**Kick-off: mobile dust collector for home woodworkers**

Our dealers sell saws, planers and routers to people who work in a garage or cellar. These customers need a wheeled chip extractor that one person can move from tool to tool. It is for chips and shavings, not fine sanding dust.

**Use**
- Runs for an hour at a time in a dry, unheated workshop, on a 230 V, 16 A household circuit.
- Takes the standard 100 mm suction hose and reaches a tool 2 m away. Hand tools have outlets of 63, 40, 35 and 33 mm bore.
- Air speed of 20 m/s in the open 100 mm hose, so that chips don't settle, and 1,000 Pa of suction.
- Starts by itself with a hand tool of up to 2,000 W that is plugged into it, and runs on for at least 2 s to clear the hose.
- Holds 40 litres of chips, up to 13 kg when damp. It is emptied without tools.

**Limits**
- Without the hose, no more than 1,050 mm long, 600 mm wide and 1,750 mm high, to pass between machines and stand under a low ceiling.
- No more than 25 kg complete. Lifting it to wheel it away takes under 100 N with no chips in it.
- A 12 mm test finger must reach neither live parts nor the impeller.

**Business**
- 4,000 a year, at a works cost of no more than 110 euros.
- We build small workshop machines in plastics and light steelwork. There is money for a tool that replaces several pieces, but none for large press tools. Final assembly is by hand, with ordinary screwdrivers, spanners and hexagon keys.

Please come back with a layout, the reasons for it, and an honest list of what it doesn't meet.

---

**What the air and the chips demand**

At 20 m/s a 100 mm hose carries 0.00785 m² x 20 = 0.157 m³/s, or 565 m³/h. I aim for about 800 m³/h with clean cloth, since the filter will clog. The other loads are a damp sack, for which I take 150 N, the lift at the handle, and a 100 N sideways shove on the machine.

**One fan stage, with the chips going through it**

A separating drum ahead of the fan would keep chips off the blades. It also adds a vessel, a lid and a second hose, which 110 euros won't bear. So the chips pass through the impeller and drop out afterwards.

The hour-long runs point to an induction motor. A four-pole one turns at half the speed and needs a 520 mm impeller for the same tip speed. With the 126 mm of scroll room that I use, its housing would be 646 mm wide, over the 600 allowed. A two-pole motor at 2,850 rpm does it with 260 mm: π x 0.26 x 47.5 = 38.8 m/s at the tip. Radial blades then give at best 1.2 x 38.8² = 1,800 Pa, which leaves room for losses above 1,000 Pa. At 0.222 m³/s that is 400 W, so I buy a 550 W motor.

The six blades are radial, so they shed chips and their own pull stays in their plane. The impeller is glass-filled nylon, moulded round a steel bush that takes the shaft's key. Its rim clears the ribs above it by 5 mm.

**Fan beside the bags**

Stacking the fan in the same column as the bags would add its 108 mm housing and 204 mm of motor and seat. The machine would be about 1,860 mm high. Side by side it is 1,550 mm, and the heavy motor sits near the wheels, which makes the handle light.

The motor stands on one end of a long housing, shaft down, with the inlet below it. A duct of 105 x 102 mm leads the air along one side into a round chamber. It enters at a tangent and swirls: chips fall into a film sack below, and air leaves through a cloth filter above. At 800 m³/h the duct runs at 0.222 / 0.0107 = 21 m/s, but at 565 m³/h only at 15 m/s. If chips settle there in trials, it must be narrower.

The sack averages 0.070 m² over 642 mm of height, which is 45 litres. The filter has 0.58 m² of wall and about 0.15 m² of top, so air meets the cloth at 0.3 m/s. A 6 mm rod with an open eye holds the slack filter up until the fan fills it.

**Two shells instead of a sheet-metal housing**

In steel, the scroll, duct, collars and motor seat would be separate pieces to form and join. Two polypropylene mouldings replace them all, as the brief asks of a tool. That asks for an even 3 mm wall, 1 degree of draft on the main walls, and a parting at the rim.

To save a gasket, a 5 mm wedge tongue on the lower shell is drawn into a groove in the upper one by 18 M5 screws. The motor's four M6 bolts pass through steel sleeves in the seat, so their pull doesn't creep the plastic.

**Bags that come off by hand**

Screw clips would need a screwdriver at every emptying. Each bag has a 20 mm steel band with an over-centre lever instead. The lever pulls a wire loop that lies in one of five notches, so bags of different thickness fit. When shut, the loop's line of pull passes 3.8 mm inside the lever's pivot, and tension holds the lever down. At 1.2 kPa the air pushes a bag off its collar with 1,200 x 0.0726 = 87 N. A 0.9 mm bead on the collar stands in the band's way. Their hold is to be tested. Both clamps use the same pieces.

**A chassis from one tube and flat blanks**

One 22 x 1.5 mm tube, bent six times, forms the base. Its ends are welded to an 18 mm axle with 150 mm wheels, and its front rests on two rubber feet that hold the machine still.

A welded tube tower could carry the housing, but it needs many more welds, and a jig to keep its top flat. Two folded panels of 1.2 mm steel do it with two bolts each at the frame. They are cut by laser and folded, so no press tool is needed. They lean 13.5 degrees, so their feet bolt on behind the tray while their tops stand near the middle of the housing. A 2 mm cross plate between them takes sideways sway, and a folded tray under the sack takes its weight.

With 213 N of machine and hose and 150 N of chips all taken at mid-span, each rail sees 363 x 785 / 8 = 35.6 Nm. At a sleeve hole, with a section modulus near 390 mm³, that is 91 MPa at rest, against the 235 MPa of the steel. Jolts in rolling and fatigue at the sleeve's weld are still to be worked out.

**Starting with the tool**

A rocker gives I, 0 and AUTO. At AUTO, a small board senses the current of a tool in the machine's own socket and closes a relay to the motor. A 2,000 W tool draws 8.7 A and the motor about 3.4 A (550 W at some 70% efficiency), together 12.1 A of the circuit's 16. The box and lid are flame-retardant ABS, and the box is screwed to the motor.

**Reaching every outlet**

Four moulded adapters nest on 2 degree tapers, which lock by friction. The user pulls off the small ones until the right nose is in front.

**What is bought**

Motor, capacitor, switch, socket, terminal strip, plug with cord, hose, clips, sack and fasteners are bought. The motor has a standard flange and shaft end.

**Order of assembly**

1. Weld sleeves and axle to the frame and coat it. Add tray, feet, wheels, panels and cross plate.
2. Screw the switch box to the motor, wire it and close it. Screw the steel seat cover to the upper shell, bolt the shell to the motor from inside, then fit the impeller.
3. Close the shells, with the handle under the rim. Set this unit on the panels and screw it down.
4. Fit the hose and adapters, the sack, the hanger and the filter.

**Check against the brief**

- *Size:* met, at 931 x 515 x 1,550 mm over handle, wheel bolts and hanger.
- *Mass:* met by estimate, at 19.5 kg, or about 21.7 with the hose; to be weighed.
- *Lift at the handle:* to be tested. I estimate 75 N with an empty sack, over a lever of 851 mm from the axle. A full 13 kg sack brings it to about 160 N, so it should be emptied first.
- *Sack:* met, with 45 litres. On the tray, 13 kg weighs 128 N, and with a clogged filter the air presses on the sack's base with up to 1,200 x 0.0366 = 44 N more. The tray's sag under both is to be tested.
- *Emptying without tools:* met, with one lever.
- *Hose and outlets:* met in fit and reach only, with a 100 mm spigot, noses of 63, 40, 35 and 33 mm, and about 2.8 m of hose. The inlet sits 300 mm inside the machine's rear, so a tool 2 m away takes 2.3 m and leaves 0.5 m for the drop and the bends. With 2.5 m of hose the reach would end 300 mm short. The longer hose costs a little air speed. The smallest adapter narrows to 24 mm. At 1,200 Pa it passes at most 0.021 m³/s, or 2.6 m/s in the hose, where chips will settle: hand tools need a thinner hose, and a trial of whether this fan can keep it clear.
- *Air speed and suction:* to be tested. My estimate of 800 m³/h gives 28 m/s in the open hose with clean cloth. The losses in hose, duct and cloth must still be set against the fan's curve.
- *Automatic start and run-on:* the circuit carries the 2,000 W tool. The board is drawn without its components. The start, and a run-on estimated at 3 to 6 s, are to be tested.
- *Hour-long runs:* motor temperature to be tested, with the plastic seat under it.
- *Unheated workshop:* not shown. Plain polypropylene turns brittle in frost, so the shells and wheels need an impact-resistant grade, tested cold.
- *Test finger:* missed in part. Live parts are enclosed. The finger passes the inlet's 28 mm grid, but it is 80 mm long and the blades are 121 mm in. A finer grid would blind with shavings. With a bag off, an arm can reach along the duct to the impeller, so the plug must be pulled before emptying. That is easily forgotten, so each collar needs a dust-tight switch that keeps the motor off, at I and at AUTO, while its bag is off. The impeller's run-down must be timed against an arm's reach; if the arm is quicker, the motor needs a brake as well.
- *Final assembly:* met once levers are riveted and leads crimped, as every screw and nut takes a screwdriver, spanner or hexagon key.
- *Cost:* not costed. Pieces, eleven moulds and labour must be summed against the 110 euros. The single stage, the shared clamps, the seam without a gasket and the folded panels serve it.

Other weak spots remain. A hard sideways blow at a kerb may bend a corner of the cross plate from about 200 N, and mark the lower shell a little above that. A clamp lever forced past its open stop dents. The plate's corners, the lower shell and the lever's stop must be made stiffer. The 100 N shove, at the rim 765 mm up, gives 77 Nm. The empty machine's 191 N, about 0.18 m inside the tipping line, resists 34 Nm, so it tips. It would need 0.4 m to each side, more than the 600 mm width allows, so it needs outriggers that fold out in use. The switch box is IP40, so fine dust can enter and may catch fire on live parts; it must be sealed to IP5X, with a dearer rocker and socket. At I, the fan restarts by itself after a power cut, so it needs a no-volt release. Noise has not been worked out and must be measured before release.

Three electrical changes are still to be worked out: how a bag or its band presses the switch at each collar, how the box is sealed at its lid, its openings and the motor, and how the no-volt release is wired so that AUTO still starts with the tool. None of them is in the model that follows. They hold up its release, because people could be hurt without them.

design.py (build123d, millimetres) builds the pieces and their assembly, and ends with product, the parts list, where each made piece names the folder of its shop programs. Its other words: bodies: what moves as one, the first standing still; joins: how the copies of a body hold; joints: a tree, each at 0 in the pose drawn; stops: copies that meet at the end of a range; loops: pins that close a linkage; rolls: how it runs on the floor; cables: drawn only; order: each copy with the way it comes from, and how far; show: about six seconds of the product at work; along: threaded on before the wire is fixed; bends: pressed aside as the other moves; carries: the load of its use; yearly: how many are made in a year; spec: the ratings, loads, sizes and flows of such a product. Part 1 of 2:

FILE: design.py
"""Mobile chip extractor, 550 W, for a 100 mm hose."""
from collections import namedtuple
from math import asin, atan2, cos, degrees, hypot, radians, sin, tan

from build123d import *


# Housing: two shells that meet at the rim
RIM_Z, RIM_R, RIM_T = 765, 213, 4.5
END_X, BODY_R, HALF, WALL, DRAFT = 205, 193, 54, 3, 1
FAN_X, SEAT_R, SEAT_H, SEAT_T = -170, 150, 24, 4
SCROLL_AT, SCROLL_R = (-212, 28), 202  # wall of the fan chamber
SWIRL_AT, SWIRL_R = (230, 0), 215  # wall of the chamber between the bags
DUCT_Y, RECESS_Y, DIVIDER_X = -85, 100, (-80, 113)  # inner wall of the duct, far end of the recess, and where the chambers' walls meet the side squarely
TONGUE_R, TONGUE_W, TONGUE_H, TONGUE_TAPER = 194, 3.4, 5, 12  # the seam has no gasket: the rim screws draw a wedge tight into its groove
COLLAR_H, COLLAR_DRAFT, SACK_STOP = 50, 0.6, 12
BEAD_H, BEAD_W, UPPER_BEAD, LOWER_BEAD, HOSE_BEAD = 0.9, 4.8, 39, 45.5, 21  # beads that keep the bags and the first adapter on
INLET_D, INLET_H = 100, 95  # spigot for a 100 mm hose
GUARD_PITCH, GUARD_T, GUARD_H = 31, 3, 8  # ISO 13857: square openings under 30, and 120 from the blades
SCREW_R, RIM_HOLE, PANEL_SCREWS, STRIP_SCREWS, END_SCREWS = 205, 5.8, (-122, 8), (105, END_X), (-54, -18, 18, 54)
DECK_Z, SEAT_Z = RIM_Z + HALF, RIM_Z + HALF + SEAT_H
STRIP_L, STRIP_W, STRIP_T = 150, 15, 2
COVER_R, COVER_ANGLE, COVER_SCREWS = (82, 122), 65, 54  # plate on the seat, under the switch box
HANDLE_D, HANDLE_X, HANDLE_R, HANDLE_FLAT, HANDLE_HOLE = 10, 456, 16, 20, 8
GUSSETS, GUSSET_H = (-23, -13.5, 13.5, 23), 45  # under the rim, they take the handle's leverage

# Chassis
TUBE_D, TUBE_T, TUBE_BEND = 22, 1.5, 66
RAIL_Y, RAIL_Z, RAIL_X = 183, 117, (-345, 195)
FRONT_X, FRONT_Z, FOOT_Y, FOOT_W, FOOT_CORES = 390, 32, 88, 30, ((-14.5, -23), (14.5, -23))
FOOT_SEAT, FOOT_BORE, FOOT_HOLE = 18, 13, 6.6  # seat of the foot's screw
AXLE_X, AXLE_D, AXLE_L, AXLE_TAP = -395, 18, 410, 20  # tapped M10 for the wheel bolts
WHEEL_D, WHEEL_W, HUB_L, WHEEL_PLAY = 150, 36, 31, 0.5
WHEEL_BORE, STUB_L, STUB_SHANK = 10.3, 60, 34  # the hub runs on the plain shank of an ISO 4014 bolt
SHEET, LEAN, PANEL_W, PANEL_X, PANEL_FOOT, PANEL_LIP = 1.2, 13.5, 190, -57, 103, 20
PANEL_BOLTS, SLEEVE_D, SLEEVE_T = (-290, -141), 14, 2.5  # welded sleeves keep the bolts from crushing the tube
CROSS_Z, CROSS_W, CROSS_DEEP, CROSS_BOLTS, CROSS_T = 409, 180, 30, 68, 2
TRAY_T, TRAY_X, TRAY_Z, TRAY_TOP, TRAY_LIP, TRAY_SCREWS = SHEET, (-12, 326), 17, 125, 12, (15, 150, 280)  # lips and screws
SLOPE = (RAIL_Z - FRONT_Z) / (FRONT_X - RAIL_X[1])
PANEL_Y, PANEL_TOP, TRAY_Y = RAIL_Y + TUBE_D / 2, RIM_Z - RIM_T, RAIL_Y - TUBE_D / 2

# Motor and impeller
MOTOR_H, COWL_D, COWL_H, FINS_D, SHIELD_D, SHIELD_H, PAD = 180, 140, 61, 130, 122, 27, 62
MOTOR_BOLTS, SPIGOT_D, MOTOR_TAP = 85, 70, 12  # IEC 71 B14 face with four M6
LIMITER_D = 10  # steel sleeves in the seat take the bolts' pull off the PP
SHAFT_D, SHAFT_L, SHAFT_TAP, KEY_W, KEYWAY = 14, 30, 12.5, 5, 9.3  # IEC 71 shaft end, DIN 332 M5 centre, DIN 6885 key
BUSH_D, BUSH_L, BUSH_GROOVE = 26, 31, (19, 22, 23)  # groove: from, to, diameter
IMPELLER_D, IMPELLER_H, DISC_Z, DISC_T, BLADES, BLADE_T = 260, 117, 20, 3.5, 6, 3.8
HUB_R, HUB_Z, HUB_END, GATE_R, GATES = 16.8, 9, 62, 21, 3  # the hub runs on past the bush and ties the blades together

# Switch box
BOX_W, BOX_WIDE, BOX_H, BOX_STEP, BOX_DEEP, BOX_T, BOX_Z, LID_H = 88, 102, 108, -18, 60, 2.5, 59, 6
BOX_SCREWS = [(x, y) for x in (-20, 20) for y in (-27, 34)]
LID_SCREWS = [(side * (w / 2 - 5.5), end * (BOX_H / 2 - 5.5)) for w, end in ((BOX_W, 1), (BOX_WIDE, -1)) for side in (-1, 1)]
BOARD_L, BOARD_W, BOARD_T, BOARD_Y, BOARD_Z = 78, 40, 1.6, 23.5, 12
BOARD_HOLES = [(x, y) for x in (-35, 35) for y in (-16, 16)]
PAD_Y, PADS = -17, dict(neutral=-12.5, auto=3.5, motor=21)  # the board comes with three leads
SENSOR_AT, LEADS_AT, EARTH_AT = (-25.5, 5.6), (17, 12), (17, -12)
CAP_AT, CAP_SIZE, CAP_EAR, CAP_Z = (-5, -36.5), (58, 26, 38), 35, 10
TERMINALS, TERMINALS_AT = ("earth", "neutral", "live", "common", "main", "aux"), (-16, -6.5, 18)  # three poles for the cord, three for the motor
POLE_PITCH, POLE_W, POLE_H, POLE_Z, POLE_TUBE, POLE_BORE, POLE_SCREW = 8, 16.5, 13, 3.4, 4.4, 2.8, 4.2  # 2.5 mm2 terminal strip
ROCKER_CUT, ROCKER_Z, GLAND_Y, GLAND_Z, GLAND_D = (28.5, 22), 30, 28, 43, 16  # the rocker's receptacles pass behind the socket
RECEPTACLE_ON, RECEPTACLE_L = 18, 21  # DIN 46245, 6.3 x 0.8
SOCKET_Y, SOCKET_D, SOCKET_HOLES, SOCKET_T = 0, 44, 38, 4  # CEE 7/3 panel socket
FUSE_AT, FUSE_D = (28, 37), 12  # panel holder for a 5 x 20 fuse

# Bags, clamps and hanger
CLOTH, FILM = 1, 0.3
BAND_R, BAND_T, BAND_W, BAND_ENDS = 152.3, 0.6, 20, (13.5, 16.5)
# The latch of each band
LATCH_T, LEVER_W, LEVER_H, LEVER_TAIL, BRACKET_W, CATCH_W = 1, 14, 11.5, 40, 11.6, 10
PIVOT_ANGLE, PIVOT_H, LEVER_OPEN, CATCH_ANGLE = 10, 8, 122, 26.5
TEETH, TOOTH_PITCH, TOOTH_SLANT, CATCH_H = 5, 7, 45, 10  # the loop lies in the middle notch; the others suit thicker and thinner bags
LOOP_D, LOOP_W, LOOP_H, LOOP_AT, LOOP_PRELOAD = 2.5, 22, 6.25, (14, 5.6), 0.25  # the loop is this much too short, and pulls
# Places of the bands, shapes of the bags
UPPER_CLAMP, LOWER_CLAMP = (DECK_Z + 16, 20), (RIM_Z - HALF - 32, -25)  # height, and turn about the collar
FILTER_R, FILTER_H, FILTER_SHOULDER, FILTER_PEAK = 177, 590, (636, 50), (30, 668)  # wall's top; height and radius of the shoulder; the top's middle
SEAM, SEAM_ANGLE, FILTER_GAP = 10, -63, 0.2  # allowance of each seam; where the wall's edges butt, and how closely
SACK = [(0, 153, 660), (-12, 164, 600), (-26, 154, 380), (-30, 140, 140), (-28, 128, 50), (-26, 108, TRAY_Z + TRAY_T)]  # shift, radius, height
ROD_D, ROD_AT, ROD_Z, ROD_IN, EYE_R = 6, (-4, -60), 1526, 40, 21
STRAP_W, STRAP_R, STRAP_FOOT = 15, 4, 15
CUFF_ENDS, HEM_ENDS = (0.05, 359.95), (38, 338)  # inside and outside of the sleeve that carries the upper band

# Hose and adapters
HOSE_D, HOSE_T, HOSE_PITCH, HOSE_ON, CUFF = 110, 1.5, 10, 35, 16
HOSE_WAY = [(-203, 12, 520), (-305, 118, 435), (-400, 270, 325), (-400, 400, 190), (-300, 440, 90)]
HOSE_FLOOR = [(-150, 372), (-20, 328), (190, 312), (311, 290), (432, 193), (505, 56), (533, -95), (503, -235), (420, -340), (315, -375), (237, -378), (87, -378)]
NOZZLE_AT, CLIP_WIRE = (-108, -378), 2.5
TAPER, PROUD = 2, 7  # the adapters nest on locking tapers; each stands proud of the last, so a slack one only goes deeper
Adapter = namedtuple("Adapter", "plug plug_l nose nose_l wall ring")
ADAPTERS = [Adapter(92, 12, 63, 28, 3, 0), Adapter(57, 28, 40, 22, 2.5, 0), Adapter(35, 22, 35, 18, 2.5, 41), Adapter(30, 22, 33, 18, 2.5, 39)]
RING_T, TIGHT = 3, 0.035  # TIGHT: how far the hose, the seam's wedge and the receptacles press into their seats

UP, DOWN = (Align.CENTER, Align.CENTER, Align.MIN), (Align.CENTER, Align.CENTER, Align.MAX)
LOWER_COLLAR, UPPER_COLLAR = BAND_R - 0.5 * FILM, BAND_R - 0.8 * CLOTH  # radii under the bands, which squeeze the bags


def lean(height, angle=DRAFT):
    return height * tan(radians(angle))


def polar(r, angle, x=0):
    return (x + r * cos(radians(angle)), r * sin(radians(angle)))


def turned(*points):
    """A round body about z from its half section (radius, z)."""
    with BuildPart() as body:
        with BuildSketch(Plane.XZ):
            Polygon(*points, align=None)
        revolve(axis=Axis.Z)
    return body.part


def post(r, z0, z1, angle=DRAFT):
    """A drafted pin or boss: radius r at z0, narrower at z1."""
    return turned((0, z0), (r, z0), (r - lean(abs(z1 - z0), angle), z1), (0, z1))


def bead(r, z):
    """The points of a bead at z on a half section of radius r, going up."""
    return [(r, z - BEAD_W / 2), (r + BEAD_H, z - BEAD_W / 6), (r + BEAD_H, z + BEAD_W / 6), (r, z + BEAD_W / 2)]


def collar(root, bead_z):
    """A drafted, beaded neck on the shell's deck."""
    return turned((0, HALF), (root, HALF), *bead(root - lean(bead_z, COLLAR_DRAFT), HALF + bead_z), (root - lean(COLLAR_H, COLLAR_DRAFT), HALF + COLLAR_H), (0, HALF + COLLAR_H))


def swept(path, d, bore=0):
    with BuildPart() as rod:
        with BuildSketch(Plane(path @ 0, z_dir=path % 0)):
            Circle(d / 2)
            if bore:
                Circle(bore / 2, mode=Mode.SUBTRACT)
        sweep(path=path)
    return rod.part


# Sheet metal: a base, and flanges bent at an inside radius of one thickness
Flange = namedtuple("Flange", "start end side way leg")  # side 1: to the right of the edge; way 1: folded up


def leg(outline, holes=(), corner=0):
    """A flange's flat face: x along the bend, y from the end of the bend."""
    with BuildSketch() as face:
        Polygon(*outline, align=None)
        if corner:
            fillet([v for v in face.vertices() if v.Y > 0], corner)
        for x, y, d in holes:
            with Locations((x, y)):
                Circle(d / 2, mode=Mode.SUBTRACT)
    return face.sketch


def lip(start, end, side, way, height, holes=()):
    length = (Vector(end) - Vector(start)).length
    return Flange(start, end, side, way, leg([(0, 0), (length, 0), (length, height), (0, height)], holes, 3))


def channel(x0, x1, width, t, way, face):
    return [Flange((x0, -side * (width / 2 - 2 * t)), (x1, -side * (width / 2 - 2 * t)), side, way, face) for side in (1, -1)]


def folded(t, base, flanges):
    with BuildPart() as sheet:
        extrude(base, amount=t, dir=(0, 0, 1))
        for start, end, side, way, face in flanges:
            along = Vector(end) - Vector(start)
            right = Vector(along.Y, -along.X).normalized()
            centre = Vector(*start, t / 2 + way * 1.5 * t)
            with BuildSketch(Plane(centre, x_dir=right * side, z_dir=along)):
                Circle(2 * t)
                Circle(t, mode=Mode.SUBTRACT)
                Rectangle(2 * t, 2 * t, align=(Align.MIN, Align.MIN if way == side else Align.MAX), mode=Mode.INTERSECT)
            extrude(amount=along.length)
            with BuildSketch(Plane(centre + right * side * 1.5 * t, x_dir=along, z_dir=right * way)):
                add(face)
            extrude(amount=t / 2, both=True)
    return sheet.part


# Chassis
def rail_z(x):
    return RAIL_Z - max(x - RAIL_X[1], 0) * SLOPE


def panel_x(z):
    return PANEL_X - lean(PANEL_TOP - z, LEAN)


RAIL = [(AXLE_X, WHEEL_D / 2), (RAIL_X[0], RAIL_Z), (RAIL_X[1], RAIL_Z), (FRONT_X, FRONT_Z)]
FRAME_PATH = [(x, -RAIL_Y, z) for x, z in RAIL] + [(x, RAIL_Y, z) for x, z in RAIL[::-1]]
FRAME_HOLES = [hole for s in (-1, 1) for hole in (  # mouth, direction, diameter, depth
    [((AXLE_X, s * PANEL_Y, WHEEL_D / 2), (0, -s, 0), AXLE_D, TUBE_D + 2), ((FRONT_X, s * FOOT_Y, FRONT_Z - TUBE_D / 2), (0, 0, 1), 5, 5)]
    + [((x, s * PANEL_Y, RAIL_Z), (0, -s, 0), SLEEVE_D, TUBE_D + 2) for x in PANEL_BOLTS]
    + [((x, s * TRAY_Y, rail_z(x)), (0, s, 0), 3.8, 5) for x in TRAY_SCREWS])]
CROSS_HOLES = [(panel_x(z), z) for z in (CROSS_Z + s * CROSS_BOLTS * cos(radians(LEAN)) for s in (-1, 1))]


def make_frame():
    with BuildPart() as frame:
        with BuildLine() as path:
            FilletPolyline(*FRAME_PATH, radius=TUBE_BEND)
        add(swept(path.wire(), TUBE_D, TUBE_D - 2 * TUBE_T))
        for at, along, d, depth in FRAME_HOLES:
            with Locations(Plane(at, z_dir=along)):
                Cylinder(d / 2, depth, align=UP, mode=Mode.SUBTRACT)
    return frame.part


def make_sleeve():
    with BuildPart() as sleeve:
        Cylinder(SLEEVE_D / 2, TUBE_D)
        Hole(SLEEVE_D / 2 - SLEEVE_T)
    return sleeve.part


def make_axle():
    with BuildPart() as axle:
        Cylinder(AXLE_D / 2, AXLE_L)
        for end in (Plane.XY, Plane.YX):  # M10, drilled deeper than tapped
            with Locations(end.offset(-AXLE_L / 2)):
                add(turned((0, 0), (5, 0), (5, AXLE_TAP), (4.25, AXLE_TAP), (4.25, AXLE_TAP + 6), (0, AXLE_TAP + 8.5)), mode=Mode.SUBTRACT)
    return axle.part


def make_wheel():
    r, web, well = WHEEL_D / 2, WHEEL_W / 2, 51
    with BuildPart() as wheel:
        with BuildSketch(Plane.XY.offset(WHEEL_W - WALL)), PolarLocations(8, 8):  # ribs at the back
            Rectangle(r - 11, 2.6, align=(Align.MIN, Align.CENTER))
        extrude(amount=7 - WHEEL_W, taper=DRAFT)
        add(turned((0, web + 1), (well - 2, web + 1), (well + 1.5, WHEEL_W), (0, WHEEL_W)), mode=Mode.SUBTRACT)
        with BuildSketch(Plane.XZ) as section:
            Polygon((r - 0.6, 0), (r, web), (r - 0.6, WHEEL_W), (well, WHEEL_W), (well - 3, web + WALL), (9.4, web + WALL), (9.2, HUB_L),
                    *[(WHEEL_BORE / 2 + lean(abs(z - web), 0.55), z) for z in (HUB_L, web, 0)], (9, 0), (9.4, web), (well - 0.5, web), (well + 2.5, WHEEL_W - WALL), (r - 4.2, WHEEL_W - WALL), (r - 3.6, 0), align=None)
            shoulder = section.vertices().filter_by(lambda v: v.X > r - 5 and v.Y > web).sort_by(Axis.X)
            fillet(shoulder[1], 7)
            fillet(shoulder[0], 4)
        revolve(axis=Axis.Z)
        with BuildSketch(Plane.XY.offset(web + WALL)), PolarLocations(8, 8):  # spokes in the well
            Rectangle(well - 8, 2.2, align=(Align.MIN, Align.CENTER))
        extrude(amount=8, taper=DRAFT)
        with BuildSketch(Plane.XY.offset(WHEEL_W)):  # tread
            with PolarLocations(r + 1, 24):
                Rectangle(5, 4)
        extrude(amount=-web + 2, taper=DRAFT, mode=Mode.SUBTRACT)
    return wheel.part


def foot_hole():
    with BuildPart() as hole:
        with Locations(Plane.XZ):
            add(turned((0, TUBE_D / 2 - 3), (FOOT_HOLE / 2, TUBE_D / 2 - 3), (FOOT_HOLE / 2, FOOT_SEAT), (FOOT_BORE / 2, FOOT_SEAT), (FOOT_BORE / 2, FRONT_Z), (0, FRONT_Z)))
    return hole.part


def make_foot():
    with BuildPart() as foot:
        with BuildSketch() as section:
            Polygon((-26, -FRONT_Z), (26, -FRONT_Z), (13, 11), (-13, 11), align=None)
            fillet(section.vertices(), 5)
            Circle(TUBE_D / 2 - 0.2, mode=Mode.SUBTRACT)  # clasps the tube
            Rectangle(17, TUBE_D, align=(Align.CENTER, Align.MIN), mode=Mode.SUBTRACT)
            with Locations(*FOOT_CORES):
                Circle(4.5, mode=Mode.SUBTRACT)
        extrude(amount=FOOT_W / 2, both=True)
        add(foot_hole(), mode=Mode.SUBTRACT)
    return foot.part


def tray_blank():
    x0, x1, y = TRAY_X[0] + 2 * TRAY_T, TRAY_X[1] - 2 * TRAY_T, TRAY_Y - 2 * TRAY_T
    on_side = lambda x, z: (x - x0, z - TRAY_Z - 2 * TRAY_T)
    top = [on_side(x, rail_z(x) + TRAY_TOP - RAIL_Z) for x in (x1, RAIL_X[1] - 10, x0)]
    side = leg([(0, 0), (x1 - x0, 0), *top], [(*on_side(x, rail_z(x)), 6) for x in TRAY_SCREWS], 5)
    with BuildSketch() as floor:
        with Locations((x0, 0)):
            Rectangle(x1 - x0, 2 * y, align=(Align.MIN, Align.CENTER))
    lips = [lip((x, 3 - y), (x, y - 3), s, -1, TRAY_LIP - TRAY_T) for x, s in ((x0, -1), (x1, 1))]
    return TRAY_T, floor.sketch, lips + channel(x0, x1, 2 * TRAY_Y, TRAY_T, 1, side)


def make_tray():
    return folded(*tray_blank())


def panel_blank(out):
    """out: the way that the top flange is folded; the side flanges go the other way."""
    top = PANEL_TOP - 2 * SHEET
    edge = lambda s, z: (panel_x(z) + s * (PANEL_W / 2 - 2 * SHEET), z)
    with BuildSketch() as web:
        Polygon(edge(-1, PANEL_FOOT), edge(1, PANEL_FOOT), edge(1, top), edge(-1, top), align=None)
        fillet(web.vertices().group_by(Axis.Y)[0], 3)
        with Locations(*CROSS_HOLES, *[(x, RAIL_Z) for x in PANEL_BOLTS]):
            Circle(4.5, mode=Mode.SUBTRACT)
    holes = [(x - edge(-1, top)[0], SCREW_R - PANEL_Y - 2 * SHEET, RIM_HOLE) for x in PANEL_SCREWS]
    sides = [lip(edge(s, RAIL_Z + TUBE_D / 2 + 4), edge(s, RIM_Z - HALF - 6), s, -out, PANEL_LIP - 2 * SHEET) for s in (-1, 1)]
    return SHEET, web.sketch, sides + [lip(edge(-1, top), edge(1, top), -1, out, RIM_R - PANEL_Y - 2 * SHEET, holes)]


def make_front_panel():
    return folded(*panel_blank(1))


def make_rear_panel():
    return folded(*panel_blank(-1))


def cross_plate_blank():
    x, y, height = PANEL_Y - 2 * CROSS_T, CROSS_W / 2 - 2 * CROSS_T, CROSS_DEEP - 2 * CROSS_T
    with BuildSketch() as web:
        Rectangle(2 * x, 2 * y)
    holes = [(y - 2 + s * CROSS_BOLTS, CROSS_DEEP / 2 - 2 * CROSS_T, 9) for s in (-1, 1)]
    edges = [lip((2 - x, -s * y), (x - 2, -s * y), s, 1, height) for s in (-1, 1)]
    return CROSS_T, web.sketch, edges + [lip((s * x, 2 - y), (s * x, y - 2), s, 1, height, holes) for s in (-1, 1)]


def make_cross_plate():
    return folded(*cross_plate_blank())


# Housing
RIM_HOLES = [(x, s * SCREW_R) for x in (-END_X, *PANEL_SCREWS, *STRIP_SCREWS) for s in (-1, 1)] + [polar(-SCREW_R, a, -END_X) for a in END_SCREWS] + [polar(SCREW_R, a, END_X) for a in END_SCREWS[::3]]
HANDLE_HOLES = [polar(SCREW_R, a, END_X) for a in END_SCREWS[1:3]]
MOTOR_HOLES = [polar(MOTOR_BOLTS / 2, a, FAN_X) for a in range(45, 360, 90)]
COVER_HOLES = [polar(sum(COVER_R) / 2, 180 + s * COVER_SCREWS, FAN_X) for s in (-1, 1)]


def divider(inset, y0, y1):
    """The plan of what parts the two chambers, between y0 and y1."""
    with BuildSketch() as plan:
        with Locations((DIVIDER_X[0] + inset, y0)):
            Rectangle(DIVIDER_X[1] - DIVIDER_X[0] - 2 * inset, y1 - y0, align=Align.MIN)
        for at, r in ((SCROLL_AT, SCROLL_R), (SWIRL_AT, SWIRL_R)):
            with Locations(at):
                Circle(r + inset, mode=Mode.SUBTRACT)
    return plan.faces().sort_by(SortBy.AREA)[-1]


def tongue(height, width=TONGUE_W):
    with BuildPart() as ring:
        for side, mode in ((1, Mode.ADD), (-1, Mode.SUBTRACT)):
            with BuildSketch():
                SlotCenterToCenter(2 * END_X, 2 * TONGUE_R + side * width)
            extrude(amount=height, taper=side * TONGUE_TAPER, mode=mode)
    return ring.part

def half_shell(collar_r, band_z, bead_z, step=0):
    """What both shells share, rising from the parting. step: the height of the ledge that holds the groove."""
    root, inset = collar_r + lean(band_z - HALF, COLLAR_DRAFT), WALL - lean(HALF)
    with BuildPart() as shell:
        with BuildSketch():
            SlotCenterToCenter(2 * END_X, 2 * BODY_R)
        extrude(amount=HALF, taper=DRAFT)
        fillet(shell.faces().sort_by(Axis.Z)[-1].edges(), 4.5)
        with BuildSketch():
            SlotCenterToCenter(2 * END_X, 2 * RIM_R)
        extrude(amount=RIM_T, taper=DRAFT)
        if step:
            with BuildSketch():
                SlotCenterToCenter(2 * END_X, 2 * (TONGUE_R + WALL) + TONGUE_W / 2)
            extrude(amount=step, taper=DRAFT)
        with BuildSketch() as room:  # scroll, duct and swirl chamber
            SlotCenterToCenter(2 * END_X, 2 * (BODY_R - WALL))
            add(divider(0, DUCT_Y, BODY_R), mode=Mode.SUBTRACT)
            fillet(room.vertices().filter_by(lambda v: abs(v.Y - DUCT_Y) < 1), 6)
            fillet(room.vertices().filter_by(lambda v: round(v.X) in DIVIDER_X), 2.5)
        extrude(amount=HALF - WALL, taper=DRAFT, mode=Mode.SUBTRACT)
        with BuildSketch() as hollow:  # under the deck, behind the recess
            add(divider(2, RECESS_Y + 2, BODY_R - WALL))
            fillet(hollow.vertices(), 1.6)
        extrude(amount=HALF - WALL, taper=DRAFT, mode=Mode.SUBTRACT)
        with BuildSketch(Plane.XY.offset(HALF)) as recess:
            add(divider(inset, DUCT_Y + inset, RECESS_Y))
            fillet(recess.vertices(), 2.2)
        extrude(amount=WALL - HALF, taper=DRAFT, mode=Mode.SUBTRACT)
        with Locations((END_X, 0)):
            add(collar(root, bead_z))
            add(post(root - WALL, HALF - WALL, HALF + COLLAR_H, COLLAR_DRAFT), mode=Mode.SUBTRACT)
        with Locations(*RIM_HOLES, *HANDLE_HOLES):
            Cylinder(RIM_HOLE / 2, RIM_T, align=UP, mode=Mode.SUBTRACT)
    return shell.part


def make_upper_shell():
    top = HALF + SEAT_H
    with BuildPart() as shell:
        add(half_shell(UPPER_COLLAR, UPPER_CLAMP[0] - RIM_Z, UPPER_BEAD, TONGUE_H + WALL))
        add(tongue(TONGUE_H + 0.5, TONGUE_W - TIGHT), mode=Mode.SUBTRACT)
        with Locations((FAN_X, 0)):  # motor seat
            add(post(SEAT_R, HALF, top))
        fillet(shell.edges().filter_by_position(Axis.Z, top, top), 4.5)
        with Locations((FAN_X, 0)):
            add(post(SEAT_R - WALL, HALF - WALL, top - SEAT_T), mode=Mode.SUBTRACT)
        with BuildSketch(Plane.XY.offset(top - SEAT_T)):  # ribs under the seat
            with Locations((FAN_X, 0)), PolarLocations(SPIGOT_D / 2 + 4, 12, 0):
                Rectangle(SEAT_R - SPIGOT_D / 2 - 6, 2.2, align=(Align.MIN, Align.CENTER))
        extrude(amount=-8, taper=DRAFT)
        with Locations((FAN_X, 0)):
            add(post(SPIGOT_D / 2 + 0.3, top - SEAT_T, top), mode=Mode.SUBTRACT)
        with Locations(*MOTOR_HOLES):
            add(post(LIMITER_D / 2 + 0.15, top - SEAT_T, top), mode=Mode.SUBTRACT)
        with Locations(*COVER_HOLES):
            add(post(3.6, top - SEAT_T, top - 12))
            add(post(1.45, top, top - 10, 0.6), mode=Mode.SUBTRACT)
        with BuildSketch(Plane.XY.offset(WALL)):  # the hanger's socket is ribbed to the recess's walls
            with Locations(ROD_AT):
                Rectangle(2 * ROD_IN, 2.6)
                Rectangle(2.6, ROD_IN, align=(Align.CENTER, Align.MAX))
            add(divider(1, DUCT_Y + 1, RECESS_Y), mode=Mode.INTERSECT)
        extrude(amount=ROD_IN - 8, taper=0.6)
        with Locations(ROD_AT):
            add(post(ROD_D / 2 + 4, WALL, WALL + ROD_IN))
            add(post(ROD_D / 2 + 0.5, WALL + ROD_IN, WALL, 0.55), mode=Mode.SUBTRACT)
    return shell.part


def make_lower_shell():
    root = INLET_D / 2 + lean(INLET_H - HOSE_ON)
    with BuildPart() as gusset:
        for z, reach, t in ((RIM_T, RIM_R - BODY_R, 2.6), (GUSSET_H, 1.6, 1.7)):
            with BuildSketch(Plane.XY.offset(z)), Locations((BODY_R - 2, 0)):
                Rectangle(reach, t, align=(Align.MIN, Align.CENTER))
        loft()
    with BuildPart() as shell:
        add(half_shell(LOWER_COLLAR, RIM_Z - LOWER_CLAMP[0] - BAND_W / 2, LOWER_BEAD))
        add([Pos(END_X, 0) * Rot(0, 0, angle) * gusset.part for angle in GUSSETS])
        with Locations((END_X, 0)):  # the sack is pushed up to a shoulder
            add(turned((BAND_R - 1, HALF), (BAND_R + BEAD_H, HALF), (BAND_R + BEAD_H - lean(SACK_STOP), HALF + SACK_STOP), (BAND_R - 1, HALF + SACK_STOP)))
        with Locations((FAN_X, 0)):
            add(post(root, HALF, HALF + INLET_H))
            add(post(root - WALL, HALF - WALL, HALF + INLET_H), mode=Mode.SUBTRACT)
        with BuildPart() as guard:  # a coarse grid in the inlet's mouth
            for turn in (0, 90):
                with BuildSketch(Plane.XY.offset(HALF + INLET_H).rotated((0, 0, turn))):
                    with GridLocations(GUARD_PITCH, 0, 2, 1):
                        Rectangle(GUARD_T, INLET_D)
                extrude(amount=-GUARD_H, taper=DRAFT)
            Cylinder(INLET_D / 2 - 2, HALF + INLET_H, align=UP, mode=Mode.INTERSECT)
            guard.part = Pos(FAN_X, 0) * guard.part
        mirror(about=Plane.XY, mode=Mode.REPLACE)
        add(tongue(TONGUE_H))
    return shell.part


def strip_blank():
    with BuildSketch() as strip:
        RectangleRounded(STRIP_L, STRIP_W, 3)
        with GridLocations(STRIP_SCREWS[1] - STRIP_SCREWS[0], 0, 2, 1):
            Circle(RIM_HOLE / 2, mode=Mode.SUBTRACT)
    return STRIP_T, strip.sketch, []


def make_strip():
    return folded(*strip_blank())


def cover_blank():
    with BuildSketch() as cover:
        Polygon((FAN_X, 0), *[polar(SEAT_R, 180 + s * COVER_ANGLE, FAN_X) for s in (-1, 0, 1)], align=None)
        with Locations((FAN_X, 0)):
            Circle(COVER_R[1], mode=Mode.INTERSECT)
            Circle(COVER_R[0], mode=Mode.SUBTRACT)
        fillet(cover.vertices(), 15)
        with Locations(*COVER_HOLES):
            Circle(2, mode=Mode.SUBTRACT)
    return SHEET, cover.sketch, []


def make_seat_cover():
    return folded(*cover_blank())


HANDLE_ROOT, HANDLE_Y, HANDLE_T = HANDLE_HOLES[1][0] - HANDLE_HOLE, HANDLE_HOLES[1][1], 0.4 * HANDLE_D


def make_handle():
    neck = HANDLE_ROOT + HANDLE_FLAT + 1.2 * HANDLE_D
    with BuildPart() as handle:
        with BuildLine() as path:
            FilletPolyline((neck, -HANDLE_Y), (HANDLE_X, -HANDLE_Y), (HANDLE_X, HANDLE_Y), (neck, HANDLE_Y), radius=HANDLE_R)
        add(swept(path.wire(), HANDLE_D))
        for y in (-HANDLE_Y, HANDLE_Y):  # ends hammered flat for the rim screws
            with BuildSketch(Plane.YZ.offset(HANDLE_ROOT)), Locations((y, 0)):
                Rectangle(1.96 * HANDLE_D, HANDLE_T)
            extrude(amount=HANDLE_FLAT)
            with BuildSketch(Plane.YZ.offset(HANDLE_ROOT + HANDLE_FLAT)), Locations((y, 0)):
                Rectangle(1.96 * HANDLE_D, HANDLE_T)
            with BuildSketch(Plane.YZ.offset(neck)), Locations((y, 0)):
                Circle(HANDLE_D / 2)
            loft()
        with Locations(*HANDLE_HOLES):
            Hole(2.75)
    return handle.part


# Impeller: it turns anticlockwise, seen from above
def bush_outline():
    z0, z1, d = BUSH_GROOVE
    return turned((0, 0), (BUSH_D / 2, 0), (BUSH_D / 2, -z0), (d / 2, -z0), (d / 2, -z1), (BUSH_D / 2, -z1), (BUSH_D / 2, -BUSH_L), (0, -BUSH_L))


def make_impeller_bush():
    with BuildPart() as bush:
        add(bush_outline())
        chamfer(bush.faces().filter_by(Axis.Z).sort_by(SortBy.AREA)[-2:].edges(), 0.5)
        Hole(SHAFT_D / 2)
        Box(KEYWAY, KEY_W, 2 * BUSH_L, align=(Align.MIN, Align.CENTER, Align.CENTER), mode=Mode.SUBTRACT)
    return bush.part


def make_impeller():
    r, root = IMPELLER_D / 2, -DISC_Z - DISC_T
    with BuildPart() as blade:  # radial, so that it sheds chips and its own pull stays in its plane; cut away over the inlet
        with BuildSketch(Plane.XY.offset(root)), Locations((BUSH_D / 2, 0)):
            RectangleRounded(r - BUSH_D / 2 - 2, BLADE_T, 1.6, align=(Align.MIN, Align.CENTER))
        extrude(amount=-IMPELLER_H - root, taper=0.6)
        with BuildSketch(Plane.XZ):
            Polygon((0, 3 - HUB_END), (HUB_R + 2, 3 - HUB_END), (45, -72), (68, -IMPELLER_H), (0, -IMPELLER_H), align=None)
        extrude(amount=BLADE_T, both=True, mode=Mode.SUBTRACT)
    with BuildPart() as impeller:
        add(turned((0, root), (r, root), (r - lean(DISC_T + 3), 3 - DISC_Z), (r - 3, 3 - DISC_Z), (r - 3.5, -DISC_Z), (0, -DISC_Z)))
        add([post(HUB_R, -DISC_Z, z, 0.6) for z in (-HUB_Z, -HUB_END)])
        with PolarLocations(0, BLADES):
            add(blade.part)
        underside = impeller.edges().filter_by_position(Axis.Z, root - 0.01, root + 0.01)
        fillet(underside.sort_by(SortBy.LENGTH)[:-1], 1.5)
        with BuildSketch(Plane.XY.offset(-DISC_Z)), PolarLocations(BUSH_D / 2, GATES, 30):  # ribs that take the gates
            Rectangle(GATE_R + 2.5 - BUSH_D / 2, DISC_T, align=(Align.MIN, Align.CENTER))
        extrude(amount=DISC_Z - HUB_Z, taper=0.6)
        add([bush_outline(), post(BUSH_D / 2 + 0.3, -HUB_END, -BUSH_L, 0.6)], mode=Mode.SUBTRACT)
    return impeller.part


# Switch box: x across, y up, z away from the motor
def box_plan(inset):
    with BuildSketch() as plan:
        RectangleRounded(BOX_W - 2 * inset, BOX_H - 2 * inset, 5.5 - inset)
        with Locations((0, BOX_STEP - inset)):
            RectangleRounded(BOX_WIDE - 2 * inset, BOX_H / 2 + BOX_STEP - 2 * inset, 5.5 - inset, align=(Align.CENTER, Align.MAX))
    return plan.sketch


ROCKER_FACE = Plane((0, BOX_H / 2 - lean(BOX_DEEP - ROCKER_Z), ROCKER_Z), x_dir=(1, 0, 0), z_dir=(0, 1, -lean(1)))
GLAND_FACE = Plane((lean(BOX_DEEP - GLAND_Z) - BOX_W / 2, GLAND_Y, GLAND_Z), x_dir=(0, 1, 0), z_dir=(-1, 0, -lean(1)))
CAP_SCREW = (CAP_AT[0] + CAP_EAR, CAP_AT[1])
BOARD_SCREWS = [(x, y + BOARD_Y) for x, y in BOARD_HOLES]
TERMINAL_SCREWS = [(TERMINALS_AT[0] + s * 2 * POLE_PITCH, TERMINALS_AT[1]) for s in (-1, 1)]
SOCKET_SCREWS = [(x * SOCKET_HOLES / 2, SOCKET_Y + y * SOCKET_HOLES / 2) for x in (-1, 1) for y in (-1, 1)]


def box_windows(reach):
    """The rocker's cut-out and the gland's hole, from the inner wall outward."""
    windows = []
    for face, shape in ((ROCKER_FACE, Face.make_rect(*ROCKER_CUT)), (GLAND_FACE, Face(Wire.make_circle(GLAND_D / 2 + 0.1)))):
        windows.append(Solid.extrude(face.offset(-BOX_T - 0.5) * shape, Vector(round(face.z_dir.X), round(face.z_dir.Y)) * reach))
    return windows


def make_switch_box():
    with BuildPart() as box:
        for inset, depth, mode in ((0, BOX_DEEP, Mode.ADD), (BOX_T, BOX_DEEP - BOX_T, Mode.SUBTRACT)):
            with BuildSketch(Plane.XY.offset(BOX_DEEP)):
                add(box_plan(inset))
            extrude(amount=-depth, taper=DRAFT, mode=mode)
        fillet(box.edges().filter_by_position(Axis.Z, BOX_T - 0.1, BOX_T + 0.1), 1)
        with Locations(*LID_SCREWS):  # corner posts, cored from the back
            add(post(4.3, BOX_T, BOX_DEEP, 0.6))
            add(post(2.6, 0, BOX_DEEP - 15, 0.6), mode=Mode.SUBTRACT)
            add(post(1.45, BOX_DEEP, BOX_DEEP - 12, 0.6), mode=Mode.SUBTRACT)
        for places, top, pilot in ((BOARD_SCREWS, BOARD_Z, 2.3), ([CAP_SCREW], CAP_Z, 2.8), (TERMINAL_SCREWS, TERMINALS_AT[2], 1.7)):
            with Locations(*places):
                add(post(pilot / 2 + 2.1, BOX_T, top))
                add(post(pilot / 2 + 0.05, top, max(top - 10, BOX_T - 0.5), 0.6), mode=Mode.SUBTRACT)
        with BuildSketch(Plane.XY.offset(BOX_T)), Locations((CAP_AT[0], CAP_AT[1] - 3)), GridLocations(0, 11, 1, 2):  # ribs under the capacitor
            Rectangle(50, 1.8)
        extrude(amount=CAP_Z - BOX_T, taper=DRAFT)
        with BuildSketch():  # window for the motor's leads and the earth screw
            SlotCenterPoint((EARTH_AT[0], (LEADS_AT[1] + EARTH_AT[1]) / 2), EARTH_AT, 18)
            with Locations(*BOX_SCREWS):
                Circle(2.25)
        extrude(amount=BOX_T, mode=Mode.SUBTRACT)
        add(box_windows(2 * BOX_T), mode=Mode.SUBTRACT)
    return box.part


def make_box_lid():
    under = LID_H - BOX_T
    with BuildPart() as lid:
        for inset, height, mode in ((0, LID_H, Mode.ADD), (BOX_T, under, Mode.SUBTRACT)):
            with BuildSketch():
                add(box_plan(inset))
            extrude(amount=height, taper=DRAFT, mode=mode)
        fillet(lid.edges().group_by(Axis.Z)[-1], 1.5)
        with Locations(*LID_SCREWS):
            add(post(3.7, under, 0))
            add(post(2.05, 0, LID_H), mode=Mode.SUBTRACT)
        with Locations(*SOCKET_SCREWS):
            add(post(3.6, under, -6))
            add(post(1.45, LID_H, -4, 0.6), mode=Mode.SUBTRACT)
        with Locations((0, SOCKET_Y, under)):
            Cylinder(SOCKET_D / 2 + 0.25, BOX_T, align=UP, mode=Mode.SUBTRACT)
        with Locations((*FUSE_AT, under)):
            Cylinder(FUSE_D / 2 + 0.15, BOX_T, align=UP, mode=Mode.SUBTRACT)
    return lid.part


def make_board():
    with BuildPart() as board:
        with BuildSketch():
            Rectangle(BOARD_L, BOARD_W)
            with Locations(*BOARD_HOLES):
                Circle(1.6, mode=Mode.SUBTRACT)
            with Locations([(x, PAD_Y) for x in PADS.values()]):  # holes for the wires
                Circle(0.8, mode=Mode.SUBTRACT)
        extrude(amount=BOARD_T)
    return board.part


# Band clamp: a lever draws a wire loop that lies behind a tooth, and shuts past centre
def on_band(angle, height=0):
    """x along the band, z outward."""
    return Location(Plane((*polar(BAND_R + BAND_T + height, angle), 0), x_dir=(*polar(1, angle + 90), 0), z_dir=(*polar(1, angle), 0)))


PIVOT = (on_band(0).inverse() * on_band(PIVOT_ANGLE, PIVOT_H)).position
LOOP_END = (on_band(0).inverse() * on_band(CATCH_ANGLE) * Pos(0, 0, LOOP_H) * Rot(0, -TOOTH_SLANT, 0) * Pos(-LOOP_PRELOAD, 0)).position
LOOP = LOOP_END - Vector(LOOP_AT[0], 0, LOOP_AT[1])
LOOP_PATH = [(0, -2.5), (0, -LOOP_W / 2), (LOOP.length, -LOOP_W / 2), (LOOP.length, LOOP_W / 2), (0, LOOP_W / 2), (0, 2.5)]  # its ends spring into the lever's cheeks


def hoop(r, t, width, start, end):
    with BuildPart() as strip:
        with BuildSketch(Plane.XZ.rotated((0, 0, start))), Locations((r, 0)):
            Rectangle(t, width, align=(Align.MIN, Align.CENTER))
        revolve(axis=Axis.Z, revolution_arc=end - start)
    return strip.part


def make_band():
    return hoop(BAND_R, BAND_T, BAND_W, BAND_ENDS[1], 360 + BAND_ENDS[0])


def latch_base(x0, x1, width):
    with BuildSketch() as base, Locations((x0, 0)):
        Rectangle(x1 - x0, width - 4 * LATCH_T, align=(Align.MIN, Align.CENTER))
    return base.sketch


def bracket_blank():
    hole = PIVOT_H - 2 * LATCH_T
    ear = leg([(0, 0), (14, 0), (10, hole + 3.6), (4, hole + 3.6)], [(7, hole, 3.1)], 2.5)
    return LATCH_T, latch_base(-7, 7, BRACKET_W), channel(-7, 7, BRACKET_W, LATCH_T, 1, ear)


def make_bracket():
    return folded(*bracket_blank())


def lever_blank():
    x0, deep = 3 - LEVER_TAIL, LEVER_H - LATCH_T
    on_cheek = lambda x, z: (x - x0, deep - z)
    outline = [(0, 0), on_cheek(PIVOT.X, deep), on_cheek(PIVOT.X + 4.5, PIVOT.Z + 1), on_cheek(PIVOT.X + 4.5, 0), on_cheek(-8, 0), (0, 5)]  # its edge stops on the band
    cheek = leg(outline, [(*on_cheek(PIVOT.X, PIVOT.Z), 3.2), (*on_cheek(*LOOP_AT), LOOP_D + 0.3)], 3)
    web = latch_base(-LEVER_TAIL, PIVOT.X, LEVER_W)
    return LATCH_T, fillet(web.vertices().group_by(Axis.X)[0], 2), channel(x0, PIVOT.X, LEVER_W, LATCH_T, -1, cheek)


def make_lever():
    return folded(*lever_blank())


def catch_blank():
    x0, x1, high = -3 * TOOTH_PITCH, 3.5 * TOOTH_PITCH, CATCH_H - 2 * LATCH_T
    with BuildSketch() as comb:
        Rectangle(x1 - x0, high, align=Align.MIN)
        with Locations((-x0, LOOP_H - 2 * LATCH_T)), GridLocations(TOOTH_PITCH, 0, TEETH, 1), Locations(Rot(0, 0, TOOTH_SLANT) * Pos(-LOOP_D / 2, 0)):
            Rectangle(2 * high, LOOP_D + 0.3, align=(Align.MIN, Align.CENTER), mode=Mode.SUBTRACT)  # the pull draws the loop down into its notch
        fillet([v for v in comb.vertices() if v.Y > 0], 0.5)
    return LATCH_T, latch_base(x0, x1, CATCH_W), channel(x0, x1, CATCH_W, LATCH_T, 1, comb.sketch)


def make_catch():
    return folded(*catch_blank())


def make_wire_loop():
    with BuildLine() as path:
        FilletPolyline(*LOOP_PATH, radius=2 * LOOP_D)
    return swept(path.wire(), LOOP_D)


# Bags and hanger
FILTER_TOP = FILTER_PEAK[1] + CLOTH
FILTER_FOOT = UPPER_CLAMP[0] - DECK_Z + BAND_W / 2 + 0.5  # the wall starts above the band, between cuff and hem
CUFF_R, CUFF_W, HEM_R = BAND_R - 0.9 * CLOTH, FILTER_FOOT + SEAM, BAND_R + CLOTH
FILTER_SLANT = degrees(atan2(FILTER_R - BAND_R, FILTER_H - FILTER_FOOT))
ARM = Vector(END_X, 0) - Vector(ROD_AT)
STRAP_H = ROD_Z - EYE_R + ROD_D / 2 + 1.6 - DECK_Z - FILTER_TOP  # inside height


def filter_r(z):
    """The inside of the filter's wall."""
    return BAND_R + lean(z - FILTER_FOOT, FILTER_SLANT)


def make_filter_bag():
    """The wall: one flat panel, closed to a cone."""
    with BuildPart() as wall:
        with BuildSketch(Plane.XZ):
            Polygon((BAND_R, FILTER_FOOT), (BAND_R + CLOTH, FILTER_FOOT), (FILTER_R + CLOTH, FILTER_H), (FILTER_R, FILTER_H), align=None)
        revolve(axis=Axis.Z)
        Box(2 * FILTER_R, FILTER_GAP, FILTER_TOP, align=(Align.MIN, Align.CENTER, Align.MIN), mode=Mode.SUBTRACT)
    return wall.part


def tape_blank():
    with BuildSketch() as tape:  # sewn over the wall's two edges
        Rectangle(FILTER_H - CUFF_W, 2 * SEAM, align=(Align.MIN, Align.CENTER))
    return CLOTH, tape.sketch, []


def make_filter_tape():
    return folded(*tape_blank())


def filter_line():
    """The inside of the filter's top, from its seam to its middle."""
    with BuildLine(Plane.XZ) as line:
        FilletPolyline(*[(filter_r(z) - CLOTH, z) for z in (FILTER_H - SEAM, FILTER_SHOULDER[0])], FILTER_PEAK, (0, FILTER_PEAK[1]), radius=FILTER_SHOULDER[1])
    return line.wire()


def make_filter_top():
    with BuildPart() as top:
        with BuildSketch(Plane.XZ):
            with BuildLine():
                add(Plane.XZ.to_local_coords(filter_line()))
                offset(amount=CLOTH, side=Side.RIGHT, kind=Kind.INTERSECTION)
            make_face()
            Rectangle(400, 800, align=Align.MIN, mode=Mode.INTERSECT)
        revolve(axis=Axis.Z)
    return top.part


def make_filter_cuff():
    return hoop(CUFF_R, CLOTH, CUFF_W, *CUFF_ENDS)


def make_filter_hem():
    return hoop(HEM_R, CLOTH, CUFF_W, *HEM_ENDS)

def make_filter_strap():
    with BuildPart() as strap:
        with BuildSketch(Plane.YZ) as section:
            for grow, mode in ((CLOTH, Mode.ADD), (0, Mode.SUBTRACT)):
                with Locations((0, STRAP_H - STRAP_R)):
                    Circle(STRAP_R + grow, mode=mode)
                Rectangle(2 * (STRAP_R + grow), STRAP_H - STRAP_R, align=(Align.CENTER, Align.MIN), mode=mode)
                if grow:
                    Rectangle(2 * STRAP_FOOT, CLOTH, align=(Align.CENTER, Align.MIN))
            for r, z, y in ((2, CLOTH, STRAP_R + CLOTH), (2 + CLOTH, 0, STRAP_R)):
                fillet(section.vertices().filter_by(lambda v: abs(v.Y - z) + abs(abs(v.X) - y) < 0.01), r)
        extrude(amount=STRAP_W / 2, both=True)
    return strap.part


def make_chip_bag():
    crest = RIM_Z - HALF - LOWER_BEAD + BEAD_W / 6
    neck = [(0, (LOWER_COLLAR + BAND_R - FILM) / 2 + lean(z - LOWER_CLAMP[0] - BAND_W / 2, COLLAR_DRAFT) + out, z) for z, out in ((RIM_Z - HALF - SACK_STOP, 0), (crest + 2, 0), (crest + 0.2, BEAD_H + 0.1))]
    with BuildPart() as bag:
        for inset, mode in ((0, Mode.ADD), (FILM, Mode.SUBTRACT)):
            rows = [(x, r + FILM - inset, max(z, SACK[-1][2] + inset)) for x, r, z in neck + SACK]
            add(Solid.make_loft([Wire.make_circle(r, Plane((x, 0, z))) for x, r, z in rows], ruled=True), mode=mode)
    return bag.part


ROD_H, ROD_BEND = ROD_Z - RIM_Z - WALL, 1.5 * ROD_D
EYE_LEAD = degrees(asin(ROD_BEND / (ROD_BEND + EYE_R)))  # the arm dips by 90 degrees less this into the eye
ROD_ARM, EYE_ARC = ARM.length - (ROD_BEND + EYE_R) * cos(radians(EYE_LEAD)), 285


def make_hanger():
    with BuildLine(Plane.XZ) as path:
        FilletPolyline((0, 0), (0, ROD_H), (ROD_ARM, ROD_H), radius=ROD_BEND)
        CenterArc((ROD_ARM, ROD_H - ROD_BEND), ROD_BEND, 90, EYE_LEAD - 90)
        CenterArc((ARM.length, ROD_H), EYE_R, 180 + EYE_LEAD, EYE_ARC)
    return swept(path.wire(), ROD_D)


# Hose and adapters
HOSE_TOP = RIM_Z - HALF - INLET_H + HOSE_ON
NOZZLE = Location(Plane((*NOZZLE_AT, HOSE_D / 2), x_dir=(0, 0, 1), z_dir=(-1, 0, 0)))


def hose_path():
    ends = [Vector(FAN_X, 0, HOSE_TOP), NOZZLE.position]
    ways = [Vector(0, 0, -1), Vector(-1, 0, 0)]
    a, b = ends[0] + ways[0] * (HOSE_ON + 10), ends[1] - ways[1] * (HOSE_ON + 10)
    with BuildLine() as path:
        Line(ends[0], a)
        floor = Spline(*[(x, y, HOSE_D / 2) for x, y in HOSE_FLOOR], b, tangents=[(Vector(HOSE_FLOOR[1]) - Vector(HOSE_FLOOR[0])).normalized(), ways[1]], tangent_scalars=(1, 1))
        Spline(a, *HOSE_WAY, floor @ 0, tangents=[ways[0], floor % 0], tangent_scalars=(1, 1))
        Line(b, ends[1])
    return path.wire()


def make_hose():
    """Ribbed over its wire helix; each end lies on a 100 mm spigot, under a clip."""
    path = hose_path()
    count = round((path.length - 2 * CUFF) / HOSE_PITCH) * 2
    stations = [0, *(CUFF + (path.length - 2 * CUFF) * k / count for k in range(count + 1)), path.length]
    inner, outer, across = [], [], Vector(1, 0, 0)
    for k, s in enumerate(stations):
        way, left = path % (s / path.length), path.length - s
        across = (across - way * across.dot(way)).normalized()
        plane = Plane(path @ (s / path.length), x_dir=across, z_dir=way)
        far = min(s, left)
        bore = INLET_D / 2 - TIGHT - lean(min(far, HOSE_ON))
        bore += (INLET_D / 2 - bore) * min(max(far - HOSE_ON - 10, 0) / 30, 1)
        bore += ((HOSE_D - INLET_D) / 2 - HOSE_T) * (k % 2 == 0 and far > CUFF)
        inner.append(Wire.make_circle(bore, plane))
        outer.append(Wire.make_circle(bore + HOSE_T + lean(far) * (far < CUFF + 1), plane))
    skins = [Solid.make_loft(wires, ruled=True).faces().filter_by(GeomType.PLANE, reverse=True) for wires in (outer, inner)]
    return Solid(Shell([*skins[0], *skins[1], Face(outer[0], [inner[0]]), Face(outer[-1], [inner[-1]])]))


def make_hose_clip():
    r = INLET_D / 2 + HOSE_T + CLIP_WIRE / 2 - 2 * TIGHT
    with BuildPart() as clip:
        with Locations((0, 0, -4), (0, 0, 4)):
            Torus(r, CLIP_WIRE / 2)
        with Locations((r + 4.5, -11), (r + 4.5, 11)):  # two bridges, drawn together by the screw
            Box(11, 3, 12)
        with Locations(Plane.XZ.shift_origin((r + 6, 0, 0))):
            Cylinder(2.5, 56)
            with Locations((0, 0, 28)):
                Cylinder(4.5, 4)
        with Locations((r - 1.5, -11, 0), (r - 1.5, 11, 0)):
            Box(3, 3, 12)
        Cylinder(r - CLIP_WIRE / 2 - 0.001, 20, mode=Mode.SUBTRACT)
    return clip.part


def nose_line(size, step):
    """Up the nose and down its bore, which takes the next plug."""
    nose, mouth, tip = size.nose / 2, size.nose / 2 - size.wall, step + size.nose_l
    return [(nose, step), (nose - lean(size.nose_l), tip), (mouth - lean(PROUD, TAPER), tip), (mouth - lean(PROUD + tip, TAPER), 0)]


def adapter(size):
    """The plug points down from z = 0, the nose up."""
    plug, wall = size.plug / 2, size.wall
    step, ring = (RING_T, size.ring / 2) if size.ring else (wall, plug)
    end = plug - lean(size.plug_l, TAPER)
    return turned((end - 0.7 * wall, -size.plug_l), (end, -size.plug_l), (plug, 0), *[(ring, 0)] * bool(size.ring), (ring - lean(step), step), *nose_line(size, step), (end - 0.7 * wall - lean(size.plug_l), 0))


def make_hose_adapter():
    """The first adapter: behind its 92 mm step, a plug fills the 100 mm hose; it widens toward its bead, so a pull draws the clip tighter."""
    size, r = ADAPTERS[0], INLET_D / 2  # the plug
    z, wall, step, end = -size.plug_l, size.wall, size.plug / 2, r - lean(HOSE_ON)
    return turned((end - 0.7 * wall, z - HOSE_ON), (end, z - HOSE_ON), *bead(r, z - HOSE_BEAD), (r - lean(HOSE_BEAD + wall), z + wall), (step, z + wall), (step - lean(size.plug_l), wall),
                  *nose_line(size, wall), (step - wall - lean(size.plug_l), 0), (step - wall, z), (end - 0.7 * wall - lean(HOSE_ON), z))


def adapter_places():
    z, places = ADAPTERS[0].plug_l, []
    for size in ADAPTERS:
        places.append(NOZZLE * Pos(0, 0, z))
        z += (RING_T if size.ring else size.wall) + size.nose_l + PROUD
    return places


# Bought units
def make_motor_frame():
    top = MOTOR_H - COWL_H
    with BuildPart() as frame:
        with BuildSketch(Plane.XY.offset(SHIELD_H)):
            Circle(FINS_D / 2 - 9)
            with PolarLocations(FINS_D / 2 - 5, 36):
                Rectangle(10, 3)
            with Locations((-PAD, 0)):  # pad for the switch box
                Rectangle(30, 54, align=(Align.MIN, Align.CENTER))
                Rectangle(10, 70, align=(Align.MAX, Align.CENTER), mode=Mode.SUBTRACT)
        extrude(amount=top + 14 - SHIELD_H)
        with PolarLocations(0, 3, 60), Locations(Plane.YZ.shift_origin((0, 0, top + 7))):  # the cowl's screws
            add(turned((0, 50), (2, 50), (2, COWL_D / 2), (3.8, COWL_D / 2), (3, COWL_D / 2 + 2.5), (0, COWL_D / 2 + 2.5)))
        with Locations(BOX_ON_MOTOR):
            with Locations(*BOX_SCREWS, EARTH_AT):
                Cylinder(2, 10, align=DOWN, mode=Mode.SUBTRACT)
            with Locations(LEADS_AT):
                Cylinder(5, 10, align=DOWN, mode=Mode.SUBTRACT)
        Hole(SHAFT_D / 2 + 2.1)
    return frame.part


def make_motor_shield():
    with BuildPart() as shield:
        add(turned((16, -2.5), (SPIGOT_D / 2, -2.5), (SPIGOT_D / 2, 0), (SHIELD_D / 2 - 4, 0), (SHIELD_D / 2, 8), (SHIELD_D / 2, SHIELD_H), (SHAFT_D / 2 + 2.1, SHIELD_H), (SHAFT_D / 2 + 2.1, 2), (16, 2)))
        with Locations((0, 0, 8)), PolarLocations(SHIELD_D / 2 - 1, 3):  # lugs of the tie rods
            Cylinder(6, SHIELD_H - 8, align=UP)
        with PolarLocations(MOTOR_BOLTS / 2, 4, 45):
            Cylinder(3, MOTOR_TAP, align=UP, mode=Mode.SUBTRACT)
    return shield.part


def make_motor_cowl():
    with BuildPart() as cowl:
        with Locations((0, 0, MOTOR_H)):
            Cylinder(COWL_D / 2, COWL_H, align=DOWN)
        fillet(cowl.edges().group_by(Axis.Z)[-1], 22)
        offset(amount=-2, openings=cowl.faces().sort_by(Axis.Z)[0])
        with BuildSketch(Plane.XY.offset(MOTOR_H)):  # air grille
            with Locations([(x, y) for x in range(-40, 41, 8) for y in range(-40, 41, 8) if hypot(x, y) < 44]):
                Rectangle(5.5, 5.5)
        extrude(amount=-2, mode=Mode.SUBTRACT)
        with PolarLocations(COWL_D / 2, 3, 60), Locations(Plane.YZ.shift_origin((0, 0, MOTOR_H - COWL_H + 7))):
            Cylinder(2, 8, mode=Mode.SUBTRACT)
    return cowl.part


def make_motor_rotor():
    end = -SHAFT_L
    with BuildPart() as rotor:
        add(turned((2.5, end), (SHAFT_D / 2 - 0.02, end), (SHAFT_D / 2 - 0.02, 0), (SHAFT_D / 2 + 2, 0), (SHAFT_D / 2 + 2, MOTOR_H - 12), (0, MOTOR_H - 12), (0, end + SHAFT_TAP), (2.5, end + SHAFT_TAP)))
        with Locations((SHAFT_D / 2 - 0.5, 0, end + SHAFT_L / 2)):  # key
            Box(KEY_W, KEY_W - 0.04, 20)
        with Locations((0, 0, MOTOR_H - 28)), PolarLocations(30, 7):  # cooling fan
            Box(46, 2, 22)
    return rotor.part


def make_capacitor():
    with BuildPart() as case:
        Box(*CAP_SIZE, align=UP)
        fillet(case.edges().filter_by(Axis.Y), 1)
        with BuildSketch(), Locations((CAP_EAR, 0)):
            RectangleRounded(14, 12, 3)
            Circle(2.15, mode=Mode.SUBTRACT)
        extrude(amount=2.5)
    return case.part


POLE_X = {name: (k - (len(TERMINALS) - 1) / 2) * POLE_PITCH for k, name in enumerate(TERMINALS)}


def poles(*along):
    return [Pos(x, y) for x in POLE_X.values() for y in along or (0,)]


def make_terminal_housing():
    with BuildPart() as housing:
        Box(POLE_PITCH * len(TERMINALS) - 3, 5, 2.5, align=UP)
        with Locations(poles()):
            Box(POLE_PITCH - 1, POLE_W, POLE_Z + 3, align=UP)
        with Locations(poles(-POLE_SCREW, POLE_SCREW)):
            Cylinder(3.05, POLE_H, align=UP)
            add(post(2.25, POLE_Z, POLE_H, 0), mode=Mode.SUBTRACT)
        with Locations(poles()), Locations((0, 0, POLE_Z)):
            Cylinder(POLE_TUBE / 2 + 0.03, POLE_W, rotation=(90, 0, 0), mode=Mode.SUBTRACT)
        with GridLocations(POLE_PITCH, 0, len(TERMINALS) - 1, 1):
            Hole(1.35)
    return housing.part
